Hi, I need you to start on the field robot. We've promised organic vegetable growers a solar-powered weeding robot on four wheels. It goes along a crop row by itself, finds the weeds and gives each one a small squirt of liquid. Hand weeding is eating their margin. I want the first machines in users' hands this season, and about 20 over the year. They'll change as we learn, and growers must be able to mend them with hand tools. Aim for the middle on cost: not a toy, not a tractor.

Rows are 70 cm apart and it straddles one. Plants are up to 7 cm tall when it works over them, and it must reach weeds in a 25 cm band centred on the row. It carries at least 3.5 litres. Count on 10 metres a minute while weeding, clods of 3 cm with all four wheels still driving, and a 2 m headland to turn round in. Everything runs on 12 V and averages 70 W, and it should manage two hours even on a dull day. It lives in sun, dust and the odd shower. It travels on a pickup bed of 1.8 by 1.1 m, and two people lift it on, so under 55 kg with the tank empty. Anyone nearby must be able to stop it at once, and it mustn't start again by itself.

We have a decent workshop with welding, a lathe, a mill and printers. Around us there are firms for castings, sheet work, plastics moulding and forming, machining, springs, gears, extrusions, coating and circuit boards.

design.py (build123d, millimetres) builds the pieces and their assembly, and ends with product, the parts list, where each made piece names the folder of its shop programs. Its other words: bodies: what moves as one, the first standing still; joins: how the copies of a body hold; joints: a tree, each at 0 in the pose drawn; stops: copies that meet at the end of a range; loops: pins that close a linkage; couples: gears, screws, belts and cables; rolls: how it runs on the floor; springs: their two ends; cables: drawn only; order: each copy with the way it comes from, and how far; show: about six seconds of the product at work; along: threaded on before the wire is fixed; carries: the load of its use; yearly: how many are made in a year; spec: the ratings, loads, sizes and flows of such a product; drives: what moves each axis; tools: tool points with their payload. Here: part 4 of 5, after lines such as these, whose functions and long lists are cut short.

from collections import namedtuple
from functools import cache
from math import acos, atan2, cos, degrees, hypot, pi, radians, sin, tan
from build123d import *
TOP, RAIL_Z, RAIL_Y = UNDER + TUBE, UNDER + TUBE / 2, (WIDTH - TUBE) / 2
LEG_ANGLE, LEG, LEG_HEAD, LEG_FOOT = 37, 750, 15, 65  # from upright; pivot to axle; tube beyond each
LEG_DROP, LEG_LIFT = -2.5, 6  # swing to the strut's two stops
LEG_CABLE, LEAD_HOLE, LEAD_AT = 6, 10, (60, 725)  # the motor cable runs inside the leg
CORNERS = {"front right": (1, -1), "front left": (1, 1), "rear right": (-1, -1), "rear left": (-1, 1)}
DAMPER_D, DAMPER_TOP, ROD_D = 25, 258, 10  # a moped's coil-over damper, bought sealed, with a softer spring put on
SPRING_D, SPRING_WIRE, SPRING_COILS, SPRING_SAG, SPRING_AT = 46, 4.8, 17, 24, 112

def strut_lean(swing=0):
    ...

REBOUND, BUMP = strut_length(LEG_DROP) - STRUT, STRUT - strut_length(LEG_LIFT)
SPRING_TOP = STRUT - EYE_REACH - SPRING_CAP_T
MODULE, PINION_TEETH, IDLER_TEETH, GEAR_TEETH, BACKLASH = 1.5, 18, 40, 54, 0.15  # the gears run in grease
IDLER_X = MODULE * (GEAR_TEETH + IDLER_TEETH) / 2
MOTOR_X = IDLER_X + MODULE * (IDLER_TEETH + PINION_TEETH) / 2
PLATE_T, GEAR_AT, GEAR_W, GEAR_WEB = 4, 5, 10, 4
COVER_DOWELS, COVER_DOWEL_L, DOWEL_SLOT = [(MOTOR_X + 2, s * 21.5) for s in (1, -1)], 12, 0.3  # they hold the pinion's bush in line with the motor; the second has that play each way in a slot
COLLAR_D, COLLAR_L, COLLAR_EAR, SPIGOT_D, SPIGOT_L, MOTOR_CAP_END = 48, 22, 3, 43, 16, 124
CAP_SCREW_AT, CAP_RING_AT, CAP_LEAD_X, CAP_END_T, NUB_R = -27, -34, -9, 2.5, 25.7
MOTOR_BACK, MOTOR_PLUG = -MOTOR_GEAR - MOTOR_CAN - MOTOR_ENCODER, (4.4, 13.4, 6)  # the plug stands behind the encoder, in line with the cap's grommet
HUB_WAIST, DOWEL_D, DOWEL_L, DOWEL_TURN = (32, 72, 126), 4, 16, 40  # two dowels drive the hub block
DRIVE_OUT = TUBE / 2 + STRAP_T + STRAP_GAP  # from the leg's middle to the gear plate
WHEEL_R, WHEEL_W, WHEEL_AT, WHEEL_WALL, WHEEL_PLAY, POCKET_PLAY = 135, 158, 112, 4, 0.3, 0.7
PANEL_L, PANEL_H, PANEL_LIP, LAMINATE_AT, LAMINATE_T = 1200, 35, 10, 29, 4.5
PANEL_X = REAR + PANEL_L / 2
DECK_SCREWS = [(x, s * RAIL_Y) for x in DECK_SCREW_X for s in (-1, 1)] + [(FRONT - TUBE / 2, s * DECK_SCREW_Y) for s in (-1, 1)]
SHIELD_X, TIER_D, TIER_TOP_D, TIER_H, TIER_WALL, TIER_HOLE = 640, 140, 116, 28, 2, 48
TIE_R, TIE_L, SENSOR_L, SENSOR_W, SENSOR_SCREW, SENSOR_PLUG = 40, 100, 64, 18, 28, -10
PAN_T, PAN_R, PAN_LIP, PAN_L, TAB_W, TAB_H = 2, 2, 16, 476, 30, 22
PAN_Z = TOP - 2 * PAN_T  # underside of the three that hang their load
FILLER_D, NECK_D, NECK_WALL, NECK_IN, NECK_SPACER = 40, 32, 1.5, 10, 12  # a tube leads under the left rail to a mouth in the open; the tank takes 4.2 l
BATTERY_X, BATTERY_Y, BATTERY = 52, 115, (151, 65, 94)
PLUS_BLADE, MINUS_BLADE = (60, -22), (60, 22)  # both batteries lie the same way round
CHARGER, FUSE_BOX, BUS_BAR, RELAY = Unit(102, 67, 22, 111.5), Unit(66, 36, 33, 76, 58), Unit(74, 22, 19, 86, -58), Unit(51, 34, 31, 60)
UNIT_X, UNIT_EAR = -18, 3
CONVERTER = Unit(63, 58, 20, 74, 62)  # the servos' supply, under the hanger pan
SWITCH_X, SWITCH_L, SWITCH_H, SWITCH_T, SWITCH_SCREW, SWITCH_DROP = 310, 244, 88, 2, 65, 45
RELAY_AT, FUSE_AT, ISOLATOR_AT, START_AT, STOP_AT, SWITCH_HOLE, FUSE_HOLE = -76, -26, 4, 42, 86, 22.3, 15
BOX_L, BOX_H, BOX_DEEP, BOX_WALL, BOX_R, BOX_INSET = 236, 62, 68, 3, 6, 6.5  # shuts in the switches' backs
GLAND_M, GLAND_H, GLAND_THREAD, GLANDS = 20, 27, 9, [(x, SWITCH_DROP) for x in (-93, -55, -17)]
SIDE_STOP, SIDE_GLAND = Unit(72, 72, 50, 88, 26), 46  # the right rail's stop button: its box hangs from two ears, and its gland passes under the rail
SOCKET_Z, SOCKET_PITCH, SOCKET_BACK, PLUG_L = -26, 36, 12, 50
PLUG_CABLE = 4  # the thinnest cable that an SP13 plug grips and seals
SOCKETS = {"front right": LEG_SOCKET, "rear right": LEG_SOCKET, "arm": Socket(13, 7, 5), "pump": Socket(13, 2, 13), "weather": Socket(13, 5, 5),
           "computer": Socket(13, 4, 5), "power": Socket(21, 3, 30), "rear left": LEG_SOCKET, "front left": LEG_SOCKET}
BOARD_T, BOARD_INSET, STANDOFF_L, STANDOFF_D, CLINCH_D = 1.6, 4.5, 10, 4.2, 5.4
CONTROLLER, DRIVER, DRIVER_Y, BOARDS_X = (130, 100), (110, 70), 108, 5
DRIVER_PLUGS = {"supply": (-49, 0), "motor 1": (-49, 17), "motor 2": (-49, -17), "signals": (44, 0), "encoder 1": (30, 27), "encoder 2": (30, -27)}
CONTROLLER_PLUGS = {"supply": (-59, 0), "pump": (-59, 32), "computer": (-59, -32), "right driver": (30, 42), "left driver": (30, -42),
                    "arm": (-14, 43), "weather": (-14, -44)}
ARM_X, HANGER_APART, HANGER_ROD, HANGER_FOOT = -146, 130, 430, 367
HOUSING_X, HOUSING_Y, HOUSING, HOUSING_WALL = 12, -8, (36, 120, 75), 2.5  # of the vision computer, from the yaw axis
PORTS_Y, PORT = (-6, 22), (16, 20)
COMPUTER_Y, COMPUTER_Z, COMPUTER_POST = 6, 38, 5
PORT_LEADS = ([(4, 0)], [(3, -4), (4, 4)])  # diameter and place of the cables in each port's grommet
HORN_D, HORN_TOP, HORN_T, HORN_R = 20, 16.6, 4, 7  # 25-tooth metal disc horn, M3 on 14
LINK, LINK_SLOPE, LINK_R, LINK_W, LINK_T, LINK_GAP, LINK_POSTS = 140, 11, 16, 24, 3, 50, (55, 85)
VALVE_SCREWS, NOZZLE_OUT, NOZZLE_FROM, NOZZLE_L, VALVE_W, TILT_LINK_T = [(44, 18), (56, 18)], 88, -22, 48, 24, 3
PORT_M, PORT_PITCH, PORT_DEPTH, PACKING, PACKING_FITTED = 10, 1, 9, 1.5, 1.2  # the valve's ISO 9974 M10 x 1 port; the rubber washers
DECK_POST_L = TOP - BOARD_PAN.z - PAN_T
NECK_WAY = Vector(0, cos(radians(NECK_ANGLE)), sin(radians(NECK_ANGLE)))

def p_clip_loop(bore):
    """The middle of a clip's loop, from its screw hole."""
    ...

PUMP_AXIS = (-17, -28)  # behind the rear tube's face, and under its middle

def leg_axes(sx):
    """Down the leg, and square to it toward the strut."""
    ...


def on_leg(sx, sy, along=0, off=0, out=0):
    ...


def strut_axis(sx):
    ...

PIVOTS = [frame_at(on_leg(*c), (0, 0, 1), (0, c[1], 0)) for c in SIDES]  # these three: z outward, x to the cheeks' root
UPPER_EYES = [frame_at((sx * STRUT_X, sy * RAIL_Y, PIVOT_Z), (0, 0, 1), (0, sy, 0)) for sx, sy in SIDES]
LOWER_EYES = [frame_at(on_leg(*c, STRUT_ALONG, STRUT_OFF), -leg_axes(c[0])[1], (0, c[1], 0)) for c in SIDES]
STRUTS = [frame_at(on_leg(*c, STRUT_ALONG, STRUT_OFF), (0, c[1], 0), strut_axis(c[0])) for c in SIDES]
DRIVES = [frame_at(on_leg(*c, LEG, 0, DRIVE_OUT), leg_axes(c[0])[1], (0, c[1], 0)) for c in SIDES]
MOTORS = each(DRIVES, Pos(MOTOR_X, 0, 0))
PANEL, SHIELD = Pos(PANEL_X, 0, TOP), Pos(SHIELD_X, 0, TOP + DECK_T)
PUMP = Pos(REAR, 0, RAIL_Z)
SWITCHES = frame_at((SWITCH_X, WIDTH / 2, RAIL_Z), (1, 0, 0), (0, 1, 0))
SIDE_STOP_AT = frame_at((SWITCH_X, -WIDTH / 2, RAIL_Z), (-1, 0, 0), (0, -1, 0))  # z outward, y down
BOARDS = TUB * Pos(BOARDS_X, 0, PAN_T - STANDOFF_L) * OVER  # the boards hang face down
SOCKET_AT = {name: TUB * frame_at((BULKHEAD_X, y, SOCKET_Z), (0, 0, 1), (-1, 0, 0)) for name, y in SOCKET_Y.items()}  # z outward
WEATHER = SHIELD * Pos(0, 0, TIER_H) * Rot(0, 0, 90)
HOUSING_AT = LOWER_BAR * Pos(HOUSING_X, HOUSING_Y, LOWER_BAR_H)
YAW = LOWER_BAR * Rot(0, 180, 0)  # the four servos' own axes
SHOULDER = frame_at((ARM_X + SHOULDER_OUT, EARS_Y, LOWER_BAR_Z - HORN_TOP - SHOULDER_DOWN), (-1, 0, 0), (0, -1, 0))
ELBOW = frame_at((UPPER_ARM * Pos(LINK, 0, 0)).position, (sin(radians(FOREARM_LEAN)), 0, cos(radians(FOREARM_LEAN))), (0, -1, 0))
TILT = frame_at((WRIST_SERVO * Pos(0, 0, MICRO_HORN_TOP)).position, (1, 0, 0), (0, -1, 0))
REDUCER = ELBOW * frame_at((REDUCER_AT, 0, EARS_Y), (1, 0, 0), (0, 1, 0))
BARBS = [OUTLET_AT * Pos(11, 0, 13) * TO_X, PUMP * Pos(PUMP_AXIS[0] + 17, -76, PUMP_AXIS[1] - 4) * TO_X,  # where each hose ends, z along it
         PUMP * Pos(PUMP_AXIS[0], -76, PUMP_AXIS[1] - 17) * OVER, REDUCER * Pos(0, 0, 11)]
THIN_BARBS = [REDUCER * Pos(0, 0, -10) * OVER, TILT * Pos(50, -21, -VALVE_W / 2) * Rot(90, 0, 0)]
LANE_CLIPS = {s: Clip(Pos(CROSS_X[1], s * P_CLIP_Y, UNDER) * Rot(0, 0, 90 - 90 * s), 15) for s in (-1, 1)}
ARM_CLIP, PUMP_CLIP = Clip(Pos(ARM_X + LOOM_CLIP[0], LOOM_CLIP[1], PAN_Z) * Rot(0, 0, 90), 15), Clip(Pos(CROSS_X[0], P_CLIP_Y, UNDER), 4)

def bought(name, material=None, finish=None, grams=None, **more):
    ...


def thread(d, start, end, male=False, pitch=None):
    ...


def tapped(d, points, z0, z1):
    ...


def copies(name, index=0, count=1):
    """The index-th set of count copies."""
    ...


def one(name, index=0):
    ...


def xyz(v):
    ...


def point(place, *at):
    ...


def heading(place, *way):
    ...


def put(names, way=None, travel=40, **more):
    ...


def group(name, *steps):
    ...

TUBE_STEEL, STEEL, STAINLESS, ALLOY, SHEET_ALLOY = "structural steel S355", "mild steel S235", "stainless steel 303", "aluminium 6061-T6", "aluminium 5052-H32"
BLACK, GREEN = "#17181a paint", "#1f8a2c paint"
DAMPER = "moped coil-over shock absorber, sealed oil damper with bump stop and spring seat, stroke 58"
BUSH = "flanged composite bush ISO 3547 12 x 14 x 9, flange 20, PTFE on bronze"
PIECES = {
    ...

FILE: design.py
    "Tank outlet": bought("push-in tank elbow with rubber bush and pick-up strainer, hose 6", "rubber EPDM", "black rubber", 8),  # its plastic elbow is drawn as one with the bush
    "Filler bush": bought("push-in rubber tank bush, 40 hole, for a 32 tube", "rubber EPDM", "black rubber", 9),
    "Filler cap": bought("push-in filler cap for a 29 bore, with a one-way vent", "rubber EPDM", "black rubber", 14),
    "Hose reducer": bought("barbed hose reducer 6 to 3", "PA6", "white plastic", 3),
    "Solenoid valve": bought("solenoid valve 2/2 for liquids, closed at rest, 12 V 3 W", "PA6", "#25262a plastic", 60,
                             threads=tapped(3, VALVE_SCREWS, 0, -6) + [thread(PORT_M, (NOZZLE_OUT, NOZZLE_FROM, -VALVE_W / 2), (NOZZLE_OUT, NOZZLE_FROM + PORT_DEPTH, -VALVE_W / 2), pitch=PORT_PITCH)]),
    "Forearm plug": bought("keyed 6-way plug and socket, 8 A", "PA6", "white plastic", 5),
    "Vision computer": bought("single-board computer 85 x 56, 5 V 6 W", "FR4", "green plastic", 48),
    "Camera": bought("sealed USB camera with 90 deg lens, IP67, 5 V 1 W", "aluminium", "black plastic", 70),
    "Fan": bought("axial fan 50 x 50 x 10, 5 V 0.6 W", "PBT", "black plastic", 18),
    "Fan filter": bought("dust filter with gauze for a 50 mm fan", "PA6", "black plastic", 2),
    "Satellite antenna": bought("satellite positioning receiver with patch antenna, 3.3 V", "ASA", "black plastic", 35),
    # bearings (ball bearings are 2RS), seals and rubber
    "Hub bearing inner ring": bought("BEARING 6001"),
    "Hub bearing outer ring": bought("BEARING 6001"),
    "Yaw bearing inner ring": bought("BEARING 6805"),
    "Yaw bearing outer ring": bought("BEARING 6805"),
    "Pivot bush": bought(BUSH, "phosphor bronze", "bronze", 4.4),
    "Eye bush": bought("top-hat bush for a shock absorber's 16 eye, bore 12, 9 long, flange 20, polyurethane 70 Shore A", "TPE", "black rubber", 1.2),  # greased on its sleeve
    "Pinion bush": bought("flanged plain bush 12 x 14 x 6, flange 20, plastic", "acetal (POM)", "dark grey plastic", 0.6),
    "Idler gear bush": bought("composite bush ISO 3547 12 x 14 x 12, PTFE on bronze", "phosphor bronze", "bronze", 3.7),
    "Idler bush": bought("flanged plain bush 4 x 5.5 x 4, flange 9.5, plastic", "acetal (POM)", "dark grey plastic", 0.1),
    "Hub seal": bought("rotary shaft seal 50 x 62 x 7, type A, nbr", "rubber NBR", "black rubber", 10),
    "Cap O-ring": bought("ORING 40.8x1.5", "rubber NBR"),
    "Bumper": bought(DAMPER, "rubber NR", "black rubber", 8),
    "Wheel washer": bought("rubber washer 44 x 56 x 3", "rubber EPDM", "black rubber", 3),
    "Battery pad": bought("self-adhesive cellular rubber pad 147 x 61 x 3", "foam", "black rubber", 4),
    "Leg grommet": bought("rubber grommet for a 10 mm hole, 10 x 6, 1.5 mm panel", "rubber EPDM", "black rubber", 0.6),
    "Cap grommet": bought("rubber grommet for a 10 mm hole, 10 x 6, 2.5 mm panel", "rubber EPDM", "black rubber", 0.7),
    **{name: bought("self-adhesive closed-cell EPDM foam strip 3 x 2", "foam", "black rubber", 0.5) for name in ("Cover foam", "Switch box foam", "Tub foam")},
    "Bulkhead foam": bought("self-adhesive closed-cell EPDM foam strip 6 x 3", "foam", "black rubber", 1),
    "Lance washer": bought("rubber sealing washer 10 x 14 x 1.5", "rubber EPDM", "black rubber", 0.15),
    "Nozzle washer": bought("rubber sealing washer 6 x 10 x 1.5", "rubber EPDM", "black rubber", 0.1),
    "Port grommet": bought("slit cable-entry grommet for a 16 x 20 opening, one cable", "rubber EPDM", "black rubber", 2),
    "Twin port grommet": bought("slit cable-entry grommet for a 16 x 20 opening, two cables", "rubber EPDM", "black rubber", 2),
    # fasteners; screws that go into metal threads have a nylon locking patch
    "Hose clip": bought("ear clip for a 10 mm hose", "stainless steel 304", "stainless steel", 1.2),
    "Tube clip": bought("spring clip for a 4 mm tube", "stainless steel 304", "stainless steel", 0.3),
    **{name: bought(f"nylon P-clip {bore}", "PA6", "black plastic", grams) for name, bore, grams in (("Filler clip", NECK_D, 2), ("Cable clip", 15, 1.1), ("Lead clip", 4, 0.6))},
    "Cheek weld": bought("TIG filler rod ER70S-6, laid as a 3 mm fillet", STEEL, BLACK, 1.7),
    "Deck post": bought(f"hexagon standoff M4 x {DECK_POST_L}, female-female, 7 across flats", "aluminium", "aluminium", 2, threads=tapped(4, [(0, 0)], 0, 8) + tapped(4, [(0, 0)], DECK_POST_L, DECK_POST_L - 8)),
    "Link standoff": bought("hexagon standoff M3 x 50, female-female, 5.5 across flats", "aluminium", "aluminium", 3.5, threads=tapped(3, [(0, 0)], 0, 8) + tapped(3, [(0, 0)], LINK_GAP, LINK_GAP - 8)),
    **{name: bought("spacer sleeve 5.3 x 10 x 12", "aluminium", BLACK, 2) for name in ("Case spacer", "Filler spacer")},
    "Idler washer": bought("large washer ISO 7093 M5", "stainless steel 304", "stainless steel", 1.5),
    **{name: bought(size) for size, names in {
        "ISO4017 M8x45": ("Pivot bolt", "Eye bolt"), "ISO7040 M8": ("Pivot nut", "Eye nut"), "ISO7040 M10": ("Axle nut",), "ISO7089 M10": ("Axle washer",),
        "ISO4762 M4x12": ("Gear screw",), "ISO4026 M4x5": ("Pinion set screw",), "ISO2338 4x10": ("Idler dowel",), f"ISO2338 {DOWEL_D}x{DOWEL_L}": ("Block dowel",), f"ISO2338 {DOWEL_D}x{COVER_DOWEL_L}": ("Cover dowel",),
        "INSERT M5x8": ("Cover insert",), "INSERT M4x8": ("Shield insert",), "INSERT M3x3": ("Cap insert",), "CLINCH M4": ("Clinch nut", "Unit clinch nut", "Converter clinch nut"), f"STANDOFF M3x{STANDOFF_L}": ("Board standoff",),
    }.items() for name in names},
    **{name: bought(size, "stainless steel 304") for size, names in {
        "ISO7040 M8": ("Hanger lock nut",), "ISO7040 M5": ("Hoop nut",), "ISO7089 M8": ("Hanger washer", "Rod washer"), "ISO7089 M6": ("Pan washer",),
        "DIN1587 M8": ("Hanger dome nut",), "DIN1587 M6": ("Pan dome nut",), "ISO4032 M8": ("Hanger nut",), "ISO4032 M6": ("Brace nut",), "ISO10511 M4": ("Shield nut",),
        "ISO4762 M8x35": ("Hanger screw",), "ISO4762 M6x35": ("Pan screw",), "ISO4762 M4x25": ("Block screw",),
        "ISO4762 M3x25": ("Turntable screw",), "ISO4762 M2x6": ("Tilt screw",), "ISO10642 M3x10": ("Motor screw",),
        "ISO7380 M6x35": ("Panel screw",), "ISO7380 M5x16": ("Idler screw",), "ISO4017 M5x25": ("Case screw",), "ISO7380 M4x8": ("Cradle screw", "Unit screw", "Converter screw", "Tub screw", "Post screw"),
        "ISO7380 M3x8": ("Board screw", "Link screw", "Valve screw"), "ISO7380 M3x6": ("Horn screw", "Cap screw"), "TAPPING 4.2x9.5": ("Clip screw",),
        "TAPPING 4.2x13": ("Board pan screw", "Pump screw", "Switch plate screw", "Deck screw", "Camera screw", "Crosspiece screw", "Side stop screw"), "TAPPING 4.2x22": ("Filler screw",),
        "TAPPING 2.9x19": ("Fan screw",), "TAPPING 2.9x16": ("Cover screw",), "TAPPING 2.9x13": ("Yaw housing screw", "Switch box screw"),
        "TAPPING 2.9x9.5": ("Weather board screw", "Housing screw", "Lid screw", "Servo screw", "Plug screw"), "TAPPING 2.2x6.5": ("Computer screw",), "TAPPING 2.2x9.5": ("Micro servo screw",),
        f"ROD M4x{TIE_L}": ("Shield tie rod",), f"ROD M8x{HANGER_ROD}": ("Hanger rod",),
    }.items() for name in names},
}

UP, DOWN, AHEAD, BACK, LEFT, RIGHT = (Vector(v) for v in ((0, 0, 1), (0, 0, -1), (1, 0, 0), (-1, 0, 0), (0, 1, 0), (0, -1, 0)))
ACROSS = (RIGHT, LEFT)
BODIES, JOINS, JOINTS, STOPS, LOOPS, COUPLES, SPRINGS, DRIVE_LIST = {"frame": []}, [], [], [], [], [], [], []
FRAME_STEPS, CORNER_STEPS = [], []
RAILS = ("Right rail-1", "Left rail-1")


def join(how, base, *names):
    JOINS.extend([name, base, how] for name in names)


for i, (corner, (sx, sy)) in enumerate(CORNERS.items()):
    def sets(**counts):
        return [name for kind, count in counts.items() for name in copies(kind.replace("_", " ").replace("O ring", "O-ring"), i, count)]

    def n(name):
        return one(name, i)

    leg, rod, damper, wheel, idler, pinion = (f"{corner} {part}" for part in ("leg", "strut rod", "damper", "wheel", "idler", "pinion"))
    out, (down, square), along = Vector(0, sy, 0), leg_axes(sx), strut_axis(sx)
    lower_bushes, upper_bushes = copies("Eye bush", i, 2), copies("Eye bush", i + 4, 2)
    beads, inner_beads = copies("Cheek weld", i, 2) + copies("Cheek weld", i + 4, 2), copies("Cheek weld", i + 8, 2)
    inner_rings, outer_rings = copies("Hub bearing inner ring", i, 2), copies("Hub bearing outer ring", i, 2)
    BODIES[leg] = sets(Leg_tube=1, Pivot_boss=1, Axle_sleeve=1, Case_strap=2, Leg_cheek=2, Foot_cap=1, Leg_grommet=2, Pivot_bush=2, Eye_sleeve=1, Eye_bolt=1, Eye_nut=1,
                       Gear_plate=1, Gear_motor=1, Motor_plug=1, Motor_screw=4, Idler_pin=1, Idler_washer=1, Idler_screw=1, Hub_bearing_inner_ring=2, Axle=1, Inner_spacer=1, Outer_spacer=1, Case_spacer=2, Axle_washer=2, Axle_nut=2,
                       Cover_foam=1, Cover_dowel=2, Gear_cover=1, Hub_seal=1, Pinion_bush=1, Cover_insert=2, Case_screw=2, Cover_screw=3, Motor_collar=1, Cap_O_ring=1, Motor_cap=1, Cap_grommet=1, Cap_insert=1, Cap_screw=1)
    BODIES[rod] = sets(Damper_rod=1, Bumper=1, Spring_cap=1, Damper_eye=1, Strut_spring=1) + upper_bushes
    BODIES[damper] = sets(Damper_body=1, Spring_seat=1) + lower_bushes
    BODIES[wheel] = sets(Wheel=1, Wheel_washer=1, Wheel_hub=1, Wheel_gear=1, Gear_screw=3, Hub_bearing_outer_ring=2, Hub_block=1, Block_dowel=2, Block_screw=2)
    BODIES[idler] = sets(Idler=1, Idler_gear_bush=1)
    BODIES[pinion] = sets(Pinion=1, Pinion_set_screw=1, Gear_motor_shaft=1)

    join("weld", RAILS[sy > 0], *sets(Cheek_shim=2, Rail_cheek=2), *beads)  # TIG, before coating
    for cheek, shim, bead in zip(sets(Pivot_cheek=2), sets(Cheek_shim=2), inner_beads):
        join("weld", shim, cheek, bead)
    join("weld", n("Leg tube"), *sets(Pivot_boss=1, Axle_sleeve=1, Case_strap=2, Leg_cheek=2))  # the boss's bead lies in its chamfer, dressed flush
    join("glue", n("Leg tube"), n("Foot cap"))  # polyurethane sealant
    join("snap", n("Leg tube"), *sets(Leg_grommet=2))
    join("press", n("Pivot boss"), *sets(Pivot_bush=2))  # wrapped bushes are oversize as sold, and drawn as fitted
    join("press", n("Damper body"), *lower_bushes)
    join("press", n("Damper eye"), *upper_bushes)
    join("press", n("Damper rod"), n("Bumper"))
    join("press", n("Gear plate"), *sets(Cover_dowel=2))
    join("press", n("Idler"), n("Idler gear bush"))
    join("press", n("Gear motor"), n("Motor plug"))
    join("press", n("Gear cover"), *sets(Hub_seal=1, Pinion_bush=1))
    join("press", n("Gear cover"), *sets(Cover_insert=2))  # all inserts are knurled, and melted in
    join("press", n("Motor cap"), n("Cap insert"))
    join("snap", n("Motor cap"), n("Cap grommet"))
    join("glue", n("Gear plate"), n("Cover foam"), n("Motor collar"))  # the collar is bedded in sealant
    join("press", n("Wheel hub"), *outer_rings)

    swing = [0, -sx, 0]
    JOINTS += [
        {"name": leg, "type": "hinge", "on": "frame", "moves": leg, "at": point(PIVOTS[i]), "axis": swing, "range": [LEG_DROP, LEG_LIFT], "holds_by": "load"},
        {"name": rod, "type": "hinge", "on": "frame", "moves": rod, "at": point(UPPER_EYES[i]), "axis": swing, "range": sorted(round(strut_lean() - strut_lean(a), 2) for a in (LEG_DROP, LEG_LIFT))},
        {"name": damper, "type": "slide", "on": rod, "moves": damper, "at": point(STRUTS[i], 0, 0, DAMPER_TOP), "axis": xyz(along), "range": [round(-REBOUND, 2), round(BUMP, 2)]},
        {"name": wheel, "type": "hinge", "on": leg, "moves": wheel, "at": point(DRIVES[i], 0, 0, WHEEL_AT), "axis": [0, 1, 0]},
        {"name": idler, "type": "hinge", "on": leg, "moves": idler, "at": point(DRIVES[i], IDLER_X, 0, GEAR_AT), "axis": [0, 1, 0]},
        {"name": pinion, "type": "hinge", "on": leg, "moves": pinion, "at": point(MOTORS[i], 0, 0, GEAR_AT), "axis": [0, 1, 0]}]
    LOOPS.append({"between": [damper, leg], "at": point(LOWER_EYES[i]), "axis": [0, 1, 0]})
    STOPS += [{"joint": leg, "at": LEG_DROP, "between": [n("Damper rod"), n("Damper body")]}, {"joint": leg, "at": LEG_LIFT, "between": [n("Bumper"), n("Damper body")]}]
    COUPLES += [{"follows": idler, "drive": wheel, "ratio": -GEAR_TEETH / IDLER_TEETH, "between": [n("Idler"), n("Wheel gear")]},
                {"follows": pinion, "drive": idler, "ratio": -IDLER_TEETH / PINION_TEETH, "between": [n("Pinion"), n("Idler")]}]
    SPRINGS.append({"copy": n("Strut spring"), "from": [damper, point(STRUTS[i], 0, 0, SPRING_AT)], "to": [rod, point(STRUTS[i], 0, 0, SPRING_TOP)]})
    # 60 rpm unloaded and 3 N m at 2.5 A, through 3:1, less 6 % for the two meshes. In a turn the swing legs put the weight on one wheel of each side.
    # By the bridges' current signals the controller holds each motor to 5 A, which sets the peak, and each side to 7 A; it stops if an encoder stalls.
    DRIVE_LIST.append({"joint": wheel, "by": [n("Gear motor"), n("Gear motor shaft")], "rated": 8.5, "peak": 18, "speed": 120, "brake": False})

    def outside_in(names, travel=40):
        return [put(name, way, travel) for name, way in zip(names, (out, -out))]

    FRAME_STEPS += [put(sets(Cheek_shim=2), DOWN), put(sets(Pivot_cheek=2), DOWN, 60), put(sets(Rail_cheek=2), DOWN, 60), put(beads, UP), put(inner_beads, DOWN, 60)]
    CORNER_STEPS += [
        group(f"{corner} hub", put(n("Wheel hub")), put([inner_rings[0], outer_rings[0]], -out), put(n("Axle"), out, 220), put([inner_rings[1], outer_rings[1]], out, 50),
              put(n("Wheel gear"), -out, 70), put(sets(Gear_screw=3), -out, 80), put(n("Inner spacer"), -out, 80)),
        group(f"{corner} cover", put(n("Gear cover")), put(sets(Hub_seal=1, Pinion_bush=1, Cover_insert=2), -out)),
        group(f"{corner} collar", put(n("Motor collar")), put(n("Cap O-ring"), -out, 20)),
        group(f"{corner} cap", put(n("Motor cap")), put(n("Cap insert"), square), put(n("Cap grommet"), -out)),
        group(f"{corner} idler gear", put(n("Idler")), put(n("Idler gear bush"), out)),
        group(f"{corner} drive", put(n("Gear plate")), put(sets(Cover_dowel=2), out), put(sets(Gear_motor=1, Gear_motor_shaft=1), -out), put(sets(Motor_screw=4), out),
              put(n("Pinion"), out), put(n("Pinion set screw"), square, 50), put(f"@{corner} idler gear", out), put(n("Idler pin"), out), put(n("Idler washer"), -out, 120), put(n("Idler screw"), -out, 140),
              put(n("Cover foam"), out), put(f"@{corner} hub", out, 90), put(f"@{corner} cover", out, 200), put(f"@{corner} collar", -out, 130), put(sets(Cover_screw=3), -out, 140),
              put(n("Motor plug"), -out), put(f"@{corner} cap", -out, 110), put(n("Cap screw"), square, 30)),
        group(leg, put(n("Leg tube")), put(sets(Pivot_boss=1, Axle_sleeve=1), out), put(sets(Case_strap=2), out), *outside_in(sets(Leg_cheek=2)),
              put(n("Foot cap"), down), put(sets(Leg_grommet=2), square, 80), *outside_in(sets(Pivot_bush=2)), put(n("Pivot sleeve"), out),
              put(f"@{corner} drive", out, 150), put(sets(Case_spacer=2), path=[xyz(square * 20), xyz(-out * 140)]), put(sets(Case_screw=2), -out, 140), put(sets(Axle_washer=2)[0], -out, 100), put(sets(Axle_nut=2)[0], -out, 100),
              put(n("Wheel washer"), out, 130), put(n("Wheel"), out, 170), put(sets(Block_dowel=2), out, 60), put(n("Hub block"), out, 60), put(sets(Block_screw=2), out, 70),
              put(n("Outer spacer"), out, 60), put(sets(Axle_washer=2)[1], out), put(sets(Axle_nut=2)[1], out)),
        group(f"{corner} strut", put(sets(Damper_body=1, Damper_rod=1, Bumper=1, Spring_seat=1)), put(n("Strut spring"), along, 280), put(n("Spring cap"), along, 60), put(n("Damper eye"), along, 60),
              *outside_in(lower_bushes), *outside_in(upper_bushes), put([n("Eye sleeve"), one("Eye sleeve", i + 4)], out)),
        put(f"@{leg}", down, 80), put(n("Pivot bolt"), out, 60), put(n("Pivot nut"), -out, 20),
        put(f"@{corner} strut", path=[xyz(Vector(along.Z * sx, 0, -abs(along.X)) * 70), xyz(out * 250)]),
        put([n("Eye bolt"), one("Eye bolt", i + 4)], out, 60), put([n("Eye nut"), one("Eye nut", i + 4)], -out, 20)]

BODIES["turntable"] = ["Turntable-1", "Yaw hub-1", "Yaw bearing inner ring-1", "Servo horn-1", "Servo-2", "Idler dowel-1", *copies("Servo screw", 1, 4), *copies("Turntable screw", 0, 2)]
BODIES["upper arm"] = ["Horn plate-1", "Idler plate-1", "Servo horn-2", "Servo horn-3", *copies("Idler bush", 0, 2), *copies("Link standoff", 0, 2), *copies("Link screw", 0, 4), *copies("Horn screw", 0, 8)]
BODIES["forearm"] = ["Forearm-1", "Servo-3", "Idler dowel-2", "Hose reducer-1", "Hose clip-4", "Tube clip-1", "Forearm plug-1", "Plug screw-1", "Micro servo-1", *copies("Servo screw", 2, 4), *copies("Micro servo screw", 0, 2)]
BODIES["nozzle"] = ["Tilt link-1", "Micro servo horn-1", "Solenoid valve-1", "Tube clip-2", "Lance washer-1", "Lance-1", "Nozzle washer-1", "Nozzle-1", *copies("Tilt screw", 0, 2), *copies("Valve screw", 0, 2)]
JOINTS += [  # the controller keeps the valve off the turntable and the nozzle off the ground
    {"name": "arm yaw", "type": "hinge", "on": "frame", "moves": "turntable", "at": point(YAW, 0, 0, HORN_TOP), "axis": [0, 0, 1], "range": [-80, 80]},
    {"name": "shoulder", "type": "hinge", "on": "turntable", "moves": "upper arm", "at": point(SHOULDER), "axis": [0, -1, 0], "range": [-10, 110]},
    {"name": "elbow", "type": "hinge", "on": "upper arm", "moves": "forearm", "at": point(ELBOW), "axis": [0, -1, 0], "range": [-60, 60]},
    {"name": "nozzle tilt", "type": "hinge", "on": "forearm", "moves": "nozzle", "at": point(TILT), "axis": [0, -1, 0], "range": [-60, 30]}]
DRIVE_LIST += [{"joint": name, "by": [one("Servo", k), one("Servo horn", k)], "rated": 0.67, "peak": 2, "speed": 375, "brake": False} for k, name in enumerate(("arm yaw", "shoulder", "elbow"))]
DRIVE_LIST.append({"joint": "nozzle tilt", "by": ["Micro servo-1", "Micro servo horn-1"], "rated": 0.11, "peak": 0.34, "speed": 500, "brake": False})

for rail in RAILS:
    join("weld", rail, *copies("End tube", 0, 2), *copies("Cross tube", 0, 3))
for k in range(2):
    join("glue", one("End tube", k), *copies("Corner cap", k, 2))
    join("glue", one("Battery cradle", k), one("Battery pad", k))
join("press", "Battery pan-1", *copies("Clinch nut", 0, 8), *copies("Unit clinch nut", 0, 6))
join("press", "Switch plate-1", *copies("Unit clinch nut", 3, 2))
join("press", "Board pan-1", *copies("Clinch nut", 2, 4), *copies("Board standoff", 0, 12))
join("press", "Hanger pan-1", *copies("Converter clinch nut", 0, 2))
join("glue", "Electronics tub-1", "Tub foam-1")
join("glue", "Board pan-1", "Bulkhead foam-1")
join("glue", "Switch plate-1", "Switch box foam-1")
join("snap", "Computer housing-1", "Port grommet-1", "Twin port grommet-1")
join("press", "Tank-1", "Tank outlet-1", "Filler bush-1")
join("press", "Filler neck-1", "Filler bush-1", "Filler cap-1")
join("clamp", "Filler neck-1", "Filler clip-1")
CLIPS_ON_BARBS = copies("Hose clip", 0, 4) + copies("Tube clip", 0, 2)
for clip, fitting in zip(CLIPS_ON_BARBS, ("Tank outlet-1", "Pump head-1", "Pump head-1", "Hose reducer-1", "Hose reducer-1", "Solenoid valve-1")):
    join("clamp", fitting, clip)  # each clip is drawn with the wall of the hose that it squeezes
join("glue", "Solar panel laminate-1", "Solar panel sealant-1", "Solar panel cells-1", "Solar panel junction box-1")  # as sold
join("press", "Pump motor-1", "Pump head-1")  # screwed together as sold
join("press", "Side stop box-1", "Side stop button-1")  # as sold
join("press", "Shield cap-1", *copies("Shield insert", 0, 3))
join("glue", "Antenna holder-1", "Shield cap-1", "Satellite antenna-1")
join("glue", "Yaw housing-1", "Yaw bearing outer ring-1")
join("press", "Yaw hub-1", "Yaw bearing inner ring-1")
join("glue", "Turntable-1", "Idler dowel-1")
join("glue", "Forearm-1", "Idler dowel-2", "Hose reducer-1")
join("press", "Idler plate-1", *copies("Idler bush", 0, 2))


def bolt_pan(screw, washer_name, nut_name, index):
    return [step for k, out in enumerate(ACROSS) for step in (put(copies(screw, 2 * index + k, 2), path=[xyz(out * -40), xyz(DOWN * 40), xyz(out * 300)]),
                                                              *[put(copies(name, 2 * index + k, 2), out, 20) for name in (washer_name, nut_name)])]


def on_bulkhead(half):
    return copies(f"Leg {half}", 0, 4) + [f"{name.title()} {half}-1" for name in SOCKETS if name not in CORNERS]


ORDER = [
    put("Right rail-1"), put(copies("Cross tube", 0, 3), LEFT), put("Left rail-1", LEFT), put("End tube-1", BACK), put("End tube-2", AHEAD), *FRAME_STEPS,
    put(["Corner cap-1", "Corner cap-3"], RIGHT), put(["Corner cap-2", "Corner cap-4"], LEFT), *CORNER_STEPS,
    *[put(copies("Rail sleeve", k, 2) + copies("Rail sleeve", k + 2, 2) + copies("Hanger sleeve", k, 2), -out) for k, out in enumerate(ACROSS)], put(copies("Rail sleeve", 2, 4), UP),
    put("Tank pan-1", UP), *bolt_pan("Pan screw", "Pan washer", "Pan dome nut", 0),
    group("hanger pan", put("Hanger pan-1"), put(copies("Converter clinch nut", 0, 2), UP), put("Servo converter-1", DOWN), put(copies("Converter screw", 0, 2), DOWN)),
    put("@hanger pan", UP, 60), *bolt_pan("Hanger screw", "Hanger washer", "Hanger dome nut", 0),
    group("tank", put("Tank-1"), put("Tank hoop-1", RIGHT, 90), put("Tank hoop-2", LEFT, 110), put("Tank foot ring-1", RIGHT), put("Tank outlet-1", RIGHT), put("Filler bush-1", LEFT)),
    put("@tank", DOWN, 120), put(copies("Hoop nut", 0, 4), UP),
    group("filler", put("Filler neck-1"), put("Filler clip-1", RIGHT, 240), put("Filler cap-1", NECK_WAY)),
    put("@filler", LEFT, 260), put("Filler spacer-1", LEFT), put("Filler screw-1", DOWN, 50),
    put(["Pump motor-1", "Pump head-1"], BACK), put(copies("Pump screw", 0, 2), BACK, 50),
    group("battery pan", put("Battery pan-1"), put(copies("Clinch nut", 0, 8) + copies("Unit clinch nut", 0, 6), UP),
          put(["Charge controller-1", "Fuse box-1", "Minus bar-1"], DOWN), put(copies("Unit screw", 0, 6), DOWN, 50),
          put(copies("Battery", 0, 2), DOWN), put(copies("Battery pad", 0, 2), DOWN), put(copies("Battery cradle", 0, 2), DOWN, 110), put(copies("Cradle screw", 0, 8), DOWN, 110)),
    put("@battery pan", UP, 130), *bolt_pan("Pan screw", "Pan washer", "Pan dome nut", 1),
    group("turntable", put("Turntable-1"), put("Idler dowel-1", LEFT), put(["Servo-2", "Servo horn-2"], RIGHT, 50), put(copies("Servo screw", 1, 4), RIGHT)),
    group("nozzle", put("Tilt link-1"), put("Solenoid valve-1", LEFT), put(copies("Valve screw", 0, 2), RIGHT), *[put(name, DOWN) for name in ("Lance washer-1", "Lance-1", "Nozzle washer-1", "Nozzle-1")]),
    group("forearm", put("Forearm-1"), put("Idler dowel-2", LEFT), put(["Servo-3", "Servo horn-3"], RIGHT, 50), put(copies("Servo screw", 2, 4), RIGHT),
          put("Hose reducer-1", heading(REDUCER, 0, 0, 1)), put("Forearm plug-1", RIGHT), put("Plug screw-1", RIGHT, 50),
          put(["Micro servo-1", "Micro servo horn-1"], RIGHT, 60), put(copies("Micro servo screw", 0, 2), RIGHT), put("@nozzle", RIGHT, 60), put(copies("Tilt screw", 0, 2), RIGHT)),
    group("idler plate", put("Idler plate-1"), put(copies("Idler bush", 0, 2), RIGHT), put(copies("Link standoff", 0, 2), RIGHT), put(copies("Link screw", 1, 2), LEFT)),
    group("yaw bearing", put(["Yaw bearing inner ring-1", "Yaw bearing outer ring-1"]), put("Yaw hub-1", DOWN)),  # on the press, with the inner ring on a tube anvil
    group("yaw housing", put("Yaw housing-1"), put("@yaw bearing", DOWN)),
    group("upper crosspiece", put("Upper crosspiece-1"), put("Lead clip-2", DOWN), put("Crosspiece screw-1", DOWN)),
    group("computer lid", put("Computer lid-1"), put("Fan filter-1", BACK), put("Fan-1", BACK), put(copies("Fan screw", 0, 4), BACK)),
    group("arm", put("Lower crosspiece-1"), put(["Servo-1", "Servo horn-1"], DOWN), put(copies("Servo screw", 0, 4), DOWN), put("@yaw housing", DOWN), put(copies("Yaw housing screw", 0, 4), DOWN, 50),
          put("Computer housing-1", UP), put(copies("Housing screw", 0, 2), UP, 90), put(["Port grommet-1", "Twin port grommet-1"], UP),
          put("Vision computer-1", BACK, 120), put(copies("Computer screw", 0, 4), BACK, 120), put("@computer lid", BACK, 100), put(copies("Lid screw", 0, 4), BACK, 100),
          put(copies("Hanger rod", 0, 2), UP, 60), put(copies("Rod washer", 0, 2), DOWN), put(copies("Hanger lock nut", 0, 2), DOWN),
          put(copies("Rod washer", 1, 2), UP, 390), put(copies("Hanger nut", 0, 2), UP, 390), put(copies("Hanger nut", 1, 2), UP, 260), put(copies("Rod washer", 2, 2), UP, 260),
          put("@upper crosspiece", UP, 250), put(copies("Rod washer", 3, 2), UP, 210), put(copies("Hanger nut", 2, 2), UP, 210), put(copies("Hanger nut", 3, 2), UP),
          put("Hanger brace-1", RIGHT, 80), put("Hanger brace-2", LEFT, 80), put(copies("Brace nut", 0, 2), UP),
          put("@turntable", DOWN), put(copies("Turntable screw", 0, 2), DOWN, 80),
          put("Horn plate-1", RIGHT, 250), put(copies("Horn screw", 0, 4), RIGHT, 250), put("@forearm", LEFT, 300), put(copies("Horn screw", 1, 4), RIGHT, 250),
          put("@idler plate", LEFT, 300), put(copies("Link screw", 0, 2), RIGHT, 250)),
    put("@arm", DOWN, 60), put(copies("Hanger lock nut", 1, 2), UP), put(copies("Brace nut", 1, 2), UP),
    group("board pan", put("Board pan-1"), put(copies("Clinch nut", 2, 4), UP), put(copies("Board standoff", 0, 12), UP), put(copies("Deck post", 0, 3), UP), put(copies("Post screw", 0, 3), DOWN, 80),
          put(on_bulkhead("socket"), BACK), put([*copies("Socket nut", 0, 8), "Power socket nut-1"], AHEAD), put("Bulkhead foam-1", AHEAD, 220),
          put(["Controller board-1", *copies("Motor driver board", 0, 2)], DOWN, 80), put(copies("Board screw", 0, 12), DOWN, 80)),
    put("@board pan", UP, 110), put(copies("Board pan screw", 0, 2), LEFT, 30), put(copies("Board pan screw", 1, 2), RIGHT, 30),
    put(on_bulkhead("plug"), path=[xyz(BACK * 20), xyz(DOWN * 80)]),
    group("tub", put("Electronics tub-1"), put("Tub foam-1", UP)),  # it goes on once the boards are wired and tried, and comes off again by its four screws
    put("@tub", path=[xyz(AHEAD * 2), xyz(DOWN * 100)]), put(copies("Tub screw", 0, 4), DOWN, 80),
    group("switch box", put("Switch box-1"), put(copies("Cable gland", 0, 3), RIGHT), put(copies("Gland nut", 0, 3), LEFT, 80)),
    group("switch plate", put("Switch plate-1"), put(copies("Unit clinch nut", 3, 2), LEFT), put(["Emergency stop button-1", "Start button-1", "Isolator-1", "Fuse holder-1"], LEFT, 60),
          put([*copies("Switch nut", 0, 3), "Fuse holder nut-1"], RIGHT, 60), put("Drive relay-1", RIGHT, 60), put(copies("Unit screw", 3, 2), RIGHT, 60),
          put("Switch box foam-1", RIGHT, 60), put("@switch box", RIGHT, 60), put(copies("Switch box screw", 0, 4), LEFT, 60)),
    put("@switch plate", LEFT, 320), put(copies("Switch plate screw", 0, 2), LEFT, 200),
    put(["Side stop box-1", "Side stop button-1"], RIGHT, 60), put(copies("Side stop screw", 0, 2), RIGHT, 100),
    put("Camera-1", DOWN), put(copies("Camera screw", 0, 2), DOWN, 50),
    put([*copies("Cable clip", 0, 3), "Lead clip-1"], DOWN), put(copies("Clip screw", 0, 4), DOWN),
    *[put(name, heading(barb, 0, 0, 1), 14) for name, barb in zip(CLIPS_ON_BARBS, BARBS + THIN_BARBS)],
    group("shield cap", put("Shield cap-1"), put(copies("Shield insert", 0, 3), DOWN), put(copies("Shield tie rod", 0, 3), DOWN), put("Antenna holder-1", UP), put("Satellite antenna-1", UP)),
    group("deck", put("Deck-1"), put("Shield base-1", UP), put("Weather board-1", UP), put(copies("Weather board screw", 0, 2), UP), put("Shield tier-1", UP), put("Shield tier-2", UP),
          put("@shield cap", UP, 110), put(copies("Shield nut", 0, 3), DOWN)),
    put("@deck", UP), put(copies("Deck screw", 0, len(DECK_SCREWS)) + copies("Post screw", 1, 3), UP, 160),
    put(["Solar panel frame-1", "Solar panel laminate-1", "Solar panel sealant-1", "Solar panel cells-1", "Solar panel junction box-1"], UP, 160),
    *[put(copies("Panel screw", 0, 4)[k::2], path=[xyz(DOWN * 50), xyz(out * 250)]) for k, out in enumerate(ACROSS)],
]

CABLES = []
BLACK_LEAD, RED_LEAD, ORANGE_LEAD = "black rubber", "#a8281e plastic", "#d9693a plastic"
SERVO_LEAD, COIL_LEAD = ("#5a2a22 plastic", RED_LEAD, ORANGE_LEAD), (RED_LEAD, BLACK_LEAD)


def cable(d, finish, *runs):
    """Each run is a body and points on it; a point may come with its direction, (place, way)."""
    marks = [(body, *((Vector(p[0]), Vector(p[1])) if isinstance(p, tuple) and len(p) == 2 else (Vector(p), None))) for body, *points in runs for p in points]
    through = []
    for k, (body, at, way) in enumerate(marks):
        if way is None:
            way = sum(((b - a).normalized() for (_, a, _), (_, b, _) in zip(marks[max(k - 1, 0):k + 1], marks[max(k, 1):k + 2])), Vector())
        through.append([body, xyz(at), xyz(way.normalized())])
    CABLES.append({"d": d, "finish": finish, "through": through})


def flat_lead(finishes, *runs):
    """Thin cores side by side, as a servo or a coil is sold with."""
    for k, finish in enumerate(finishes):
        aside = Vector(0, 1, 1) * (k - (len(finishes) - 1) / 2)
        cable(1.4, finish, *[(body, *[Vector(p) + aside for p in points]) for body, *points in runs])


def in_clip(clip, angle, way, side=1):
    """A cable's own place in a clip's loop, by its angle from the outer side."""
    across = Vector(abs(way.Y), side * abs(way.X), 0) * cos(radians(angle)) + UP * sin(radians(angle))
    return Vector(point(clip.place, *p_clip_loop(clip.bore))) + across * max(clip.bore / 2 - 3.2, 0), way


def to_plug(name):
    return [(point(SOCKET_AT[name], 0, 0, z), AHEAD) for z in (PLUG_L + 8, PLUG_L)]


def from_plug(name):
    return [(at, BACK) for at, _ in to_plug(name)[::-1]]


def from_socket(name, y=0, z=0):
    """Inside the tub."""
    return Vector(point(SOCKET_AT[name], 0, 0, -SOCKET_BACK)) + Vector(0, y, z), AHEAD


def to_arm(lane_angle, angle):
    """Back through the right lane's clip, and in through the hanger pan's."""
    return [in_clip(LANE_CLIPS[-1], lane_angle, BACK, -1), ((-20, -182 + angle / 30, 752), BACK), (-72 - angle / 40, -152, 768), in_clip(ARM_CLIP, angle, LEFT)]


def on_board(plugs, name, side=0, height=7):
    return Vector(point(BOARDS, plugs[name][0], plugs[name][1] - side * DRIVER_Y, BOARD_T + height))


def in_terminal(plugs, name, side=0, y=0):
    return on_board(plugs, name, side) + Vector(-6, y, 0), AHEAD


def on_switches(x, deep, drop=0):
    return Vector(point(SWITCHES, x, SWITCH_DROP + drop, SWITCH_T - deep))


def in_box(d, finish, start, end, deep, drop):
    """A core in the switch box. Each end is x, depth and drop on the plate; half-way it lies at that depth and drop."""
    cable(d, finish, ("frame", (on_switches(*start), RIGHT if start[1] < deep else LEFT), on_switches((start[0] + end[0]) / 2, deep, drop), (on_switches(*end), LEFT if end[1] < deep else RIGHT)))


def from_gland(x):
    return [(point(SWITCHES, x, SWITCH_DROP, z - BOX_DEEP), RIGHT) for z in (GLAND_THREAD, -GLAND_H - 4)]


def on_converter(y):
    return Vector(ARM_X + CONVERTER.length / 2, CONVERTER.y + y, PAN_Z - 12)


def into_port(port, lead, deep=COMPUTER_Z + 27):
    """Down through a grommet in the computer housing's roof."""
    return [(point(HOUSING_AT, 0, PORTS_Y[port] + PORT_LEADS[port][lead][1], z), DOWN) for z in (HOUSING[2] + 6, deep)]

def on_unit(unit, end, y=0, drop=12):
    """At the front (1) or rear (-1) end of a unit under the battery pan."""
    return Vector(BATTERY_X + UNIT_X + end * unit.length / 2, unit.y + y, PAN_Z - drop)


def on_barb(barb, length):
    """A hose from its end out over its barb."""
    return [(point(barb, 0, 0, z), heading(barb, 0, 0, 1)) for z in (0, length)]


def onto_barb(barb, length):
    return [(at, -Vector(way)) for at, way in on_barb(barb, length)[::-1]]


# The supply and what it feeds. Leads of 3.5 and the cores of the two thick cables are 2.5 mm2
#   18 V 5.5 A   panel -> solar cable -> charge controller -> 10 A fuse -> the fuse box's stud
#   12 V 30 A    each battery's plus blade -> its 15 A fuse -> that stud; all returns meet on the minus bar
#   12 V 21 A    stud -> 25 A fuse -> four-core cable -> isolator's first pole -> relay's first contact: the switched rail, which feeds all that moves
#   12 V 1.5 A   charge controller's load output -> that cable -> isolator's second pole -> 3 A fuse: the control rail, which feeds all else.
#                The controller reads it, and at 11.5 V parks the arm and shuts the computer down; at 11.1 V the load output opens and nothing draws
#   12 V 0.2 A   control rail -> right stop button -> left stop button -> start button, bridged by the relay's second contact -> relay coil. Once dropped, the relay stays out
#                until start is pressed; the controller reads the switched rail, and clears all its commands when that fails
#   12 V 16 A    switched rail, control rail and minus -> three-core cable -> power socket -> controller board and two motor driver boards
#   12 V 5 A     each VNH5019 bridge (a duty and a current signal of its own; 7 A for a side's two) -> 6.3 A fuse -> leg socket -> leg cable, 2 x 0.75 and 4 x 0.14 mm2
#                -> motor plug -> gear motor; its encoder (3.3 V) returns in the same cable
#   6 V 10 A     switched rail -> servo converter -> two cores of 1.5 mm2 -> four servos (8.5 A if all stall), whose potentiometers are inside them;
#                their signals come from the arm socket through the seven-core loom
#   12 V 1.3 A   switched rail -> 3 A fuse -> two MOSFETs -> pump socket -> pressure switch -> pump; arm socket -> loom -> forearm plug -> solenoid valve
#   5 V 3 A      control rail -> converter on the controller board -> computer socket -> vision computer -> fan, camera (USB), satellite receiver
#   3.3 V 0.1 A  regulator -> weather socket -> weather board; the controller module's signals -> ribbons -> driver boards
for i, (corner, (sx, sy)) in enumerate(CORNERS.items()):
    (down, square), out = leg_axes(sx), Vector(0, sy, 0)
    lead_off, channel = MOTOR_X + CAP_LEAD_X, 1 if sx * sy < 0 else 2
    plug_out, cap_out = DRIVE_OUT + MOTOR_BACK - MOTOR_PLUG[2], DRIVE_OUT - MOTOR_CAP_END - 3
    slack = [(136, sy * 243, 712), (138, sy * 208, 742)] if sx > 0 else [(-136, sy * 238, 716), (-124, sy * 203, 746), ((-80, sy * 192, 755), AHEAD)]
    cable(LEG_CABLE, BLACK_LEAD,  # the loop at the cap lets it slide back along the cable, off the motor's plug
          (f"{corner} leg", (on_leg(sx, sy, LEG, lead_off, plug_out), -out), (on_leg(sx, sy, LEG, lead_off, cap_out), -out), (on_leg(sx, sy, LEG + 4, lead_off - 28, cap_out - 28), -square),
           (on_leg(sx, sy, LEG, lead_off - 56, cap_out), out), (on_leg(sx, sy, LEAD_AT[1] + 3, lead_off - 58, -30), out),
           (on_leg(sx, sy, LEAD_AT[1], 18, 0), -square), (on_leg(sx, sy, LEAD_AT[1], 11, 0), -square), (on_leg(sx, sy, LEAD_AT[1] - 19, -7.5, 0), -down),
           (on_leg(sx, sy, LEAD_AT[0] + 19, -7.5, 0), -down), (on_leg(sx, sy, LEAD_AT[0], 11, 0), square), (on_leg(sx, sy, LEAD_AT[0], 18, 0), square)),
          ("frame", *slack, in_clip(LANE_CLIPS[sy], 45 - 45 * sx, AHEAD, sy), (255, sy * (155 + 8 * sx), 752), *to_plug(corner)))
    cable(4, BLACK_LEAD, ("frame", from_socket(corner, z=2), in_terminal(DRIVER_PLUGS, f"motor {channel}", sy)))
    encoder = on_board(DRIVER_PLUGS, f"encoder {channel}", sy)
    cable(3, "grey plastic", ("frame", from_socket(corner, z=-2), (encoder + BACK * 70 + DOWN * 20, AHEAD), (encoder + BACK * 14 + DOWN * 18, AHEAD), (encoder, UP)))
for side in (-1, 1):
    for (x, y), unit, lead in ((PLUS_BLADE, FUSE_BOX, RED_LEAD), (MINUS_BLADE, BUS_BAR, BLACK_LEAD)):
        blade, end = Vector(BATTERY_X + x, side * BATTERY_Y + y, PAN_Z + 6), on_unit(unit, 1, side * 8)
        cable(3.5, lead, ("frame", (blade, UP), ((blade.X + y / 5, (blade.Y + end.Y) / 2, blade.Z + 16), -side * LEFT), ((blade.X + y / 5, end.Y, PAN_Z + PAN_T), DOWN), (end, BACK)))
    ribbon = on_board(CONTROLLER_PLUGS, "left driver" if side > 0 else "right driver", height=9), on_board(DRIVER_PLUGS, "signals", side, 9)
    cable(1, "grey plastic", ("frame", (ribbon[0], DOWN), (ribbon[0] + ribbon[1]) / 2 + DOWN * 18, (ribbon[1], UP)))
    for pole, lead in ((-1, RED_LEAD), (1, BLACK_LEAD)):
        across = [((422 + 2 * pole, y, 722), RIGHT) for y in (50, -78)] * (side < 0)
        cable(3.5, lead, ("frame", from_socket("power", 4 * pole, 2 * side - 2), *across, in_terminal(DRIVER_PLUGS, "supply", side, 2.5 * pole)))
for pole, lead in ((-1, RED_LEAD), (0, BLACK_LEAD), (1, ORANGE_LEAD)):
    cable(3, lead, ("frame", from_socket("power", 4 * pole, 4), ((422 + 3 * pole, 36, 744), RIGHT), in_terminal(CONTROLLER_PLUGS, "supply", y=5 * pole)))
cable(3.5, BLACK_LEAD, ("frame", from_socket("pump"), in_terminal(CONTROLLER_PLUGS, "pump")))
for d, name in ((4, "computer"), (4, "arm"), (3, "weather")):
    plug = on_board(CONTROLLER_PLUGS, name)
    cable(d, "grey plastic", ("frame", from_socket(name), (plug + BACK * 14 + DOWN * 16, AHEAD), (plug, UP)))
cable(6, BLACK_LEAD, ("frame", ((PANEL_X + PANEL_L / 2 - 140, -45, TOP + 17), BACK), (208, -48, 775), ((180, -48, 750), BACK), (on_unit(CHARGER, 1, -10, 16), BACK)))
for unit, side, lead in ((FUSE_BOX, 1, RED_LEAD), (BUS_BAR, -1, BLACK_LEAD)):
    cable(3.5, lead, ("frame", (on_unit(unit, -1), BACK), (on_unit(CHARGER, -1, side * 38) + BACK * 18, -side * LEFT), (on_unit(CHARGER, -1, side * 20), AHEAD)))
(IN_AT, _), (OUT_AT, _), (LOOP_AT, _), FEED_END = *GLANDS, Vector(145, 52, 742)  # the four-core cable parts here
cable(11, BLACK_LEAD, ("frame", *from_gland(IN_AT), (203, 90, 735), (FEED_END, BACK)))
cable(10, BLACK_LEAD, ("frame", *from_gland(OUT_AT), (275, 98, 733), *to_plug("power")))
cable(7, BLACK_LEAD, ("frame", *from_gland(LOOP_AT), (298, 120, 712), (303, 0, 706), (308, -110, 710), (310, -190, 726),
                      (point(SIDE_STOP_AT, 0, SIDE_GLAND, -GLAND_H), RIGHT)))  # two cores, to the right stop button and back
cable(3.5, RED_LEAD, ("frame", (FEED_END + LEFT * 3, BACK), (on_unit(FUSE_BOX, 1, 0, 26), BACK)))
cable(3.5, ORANGE_LEAD, ("frame", (FEED_END + UP * 3, BACK), (on_unit(CHARGER, 1, 20), BACK)))
cable(3.5, BLACK_LEAD, ("frame", (FEED_END + RIGHT * 3, BACK), ((118, 0, 742), RIGHT), (on_unit(BUS_BAR, 1, 0, 17), BACK)))
cable(3.5, RED_LEAD, ("frame", (FEED_END + DOWN * 3, BACK), ((0, 56, 742), BACK), (on_converter(18), BACK)))
cable(3.5, BLACK_LEAD, ("frame", (on_unit(BUS_BAR, -1, -6), BACK), ((-56, 0, 765), LEFT), (on_converter(8), BACK)))
AT_GLAND, AT_RELAY = SWITCH_T + BOX_DEEP - GLAND_THREAD, SWITCH_T + RELAY.height
in_box(3.5, RED_LEAD, (IN_AT, AT_GLAND, -3), (ISOLATOR_AT - 5, 40, -5), 51, -14)
in_box(3.5, RED_LEAD, (ISOLATOR_AT + 5, 40, -5), (RELAY_AT + 18, AT_RELAY, -10), 58, -20)
in_box(3.5, RED_LEAD, (RELAY_AT + 18, AT_RELAY, 0), (OUT_AT, AT_GLAND, -2), 47, -1)
in_box(3.5, RED_LEAD, (RELAY_AT + 6, AT_RELAY, 0), (IN_AT - 3, AT_GLAND, 0), 47, 0)
in_box(3.5, BLACK_LEAD, (IN_AT + 3, AT_GLAND, 0), (OUT_AT - 3, AT_GLAND, 0), 45, 5)
in_box(2, BLACK_LEAD, (IN_AT + 3, AT_GLAND, 2), (RELAY_AT - 18, AT_RELAY, 10), 47, 6)
in_box(2, ORANGE_LEAD, (IN_AT, AT_GLAND, 3), (ISOLATOR_AT - 5, 40, 5), 51, 14)
in_box(2, ORANGE_LEAD, (ISOLATOR_AT + 5, 40, 5), (FUSE_AT + 3, 42, 0), 57, 6)
in_box(2, ORANGE_LEAD, (FUSE_AT - 3, 42, 2), (OUT_AT, AT_GLAND, 3), 51, 3)
in_box(2, ORANGE_LEAD, (FUSE_AT, 42, -4), (LOOP_AT - 1.5, AT_GLAND, -1), 51, -3)
in_box(2, ORANGE_LEAD, (LOOP_AT + 1.5, AT_GLAND, -1), (STOP_AT + 5, 47, 0), 58, -10)
in_box(2, ORANGE_LEAD, (STOP_AT - 5, 47, 0), (START_AT + 5, 47, 0), 60, 0)
in_box(2, ORANGE_LEAD, (START_AT + 5, 47, 4), (RELAY_AT, AT_RELAY, 10), 56, 20)
in_box(2, ORANGE_LEAD, (START_AT - 5, 47, 0), (RELAY_AT - 9, AT_RELAY, 10), 60, 23)
in_box(2, ORANGE_LEAD, (RELAY_AT, AT_RELAY, -10), (RELAY_AT - 9, AT_RELAY, 8), 41, -1)  # from the second contact to the coil: the relay holds itself in
cable(PLUG_CABLE, BLACK_LEAD, ("frame", point(PUMP, PUMP_AXIS[0], -165, PUMP_AXIS[1]), (-835, -185, 745), (-800, -170, 750), ((-780, -100, 752), LEFT), ((-780, 130, 752), LEFT), ((-720, 190, 752), AHEAD),
                               in_clip(PUMP_CLIP, 0, AHEAD), in_clip(LANE_CLIPS[1], 200, AHEAD), (245, 120, 754), (280, 10, 752), *to_plug("pump")))
WEATHER_PLUG = Vector(point(WEATHER, SENSOR_PLUG, 0, BOARD_T + 7))
cable(PLUG_CABLE, BLACK_LEAD, ("frame", (WEATHER_PLUG, UP), (WEATHER_PLUG + Vector(8, 2, 10), AHEAD), (WEATHER_PLUG + Vector(16, 5, -8), DOWN), (point(SHIELD, 2.5, 0, 0), DOWN), ((SHIELD_X + 2, 0, 765), DOWN),
                               (628, -140, 745), (560, -205, 728), (476, -205, 681), (357, -200, 682), (282, -200, 694), (245, -185, 724), (275, -60, 728), *to_plug("weather")))
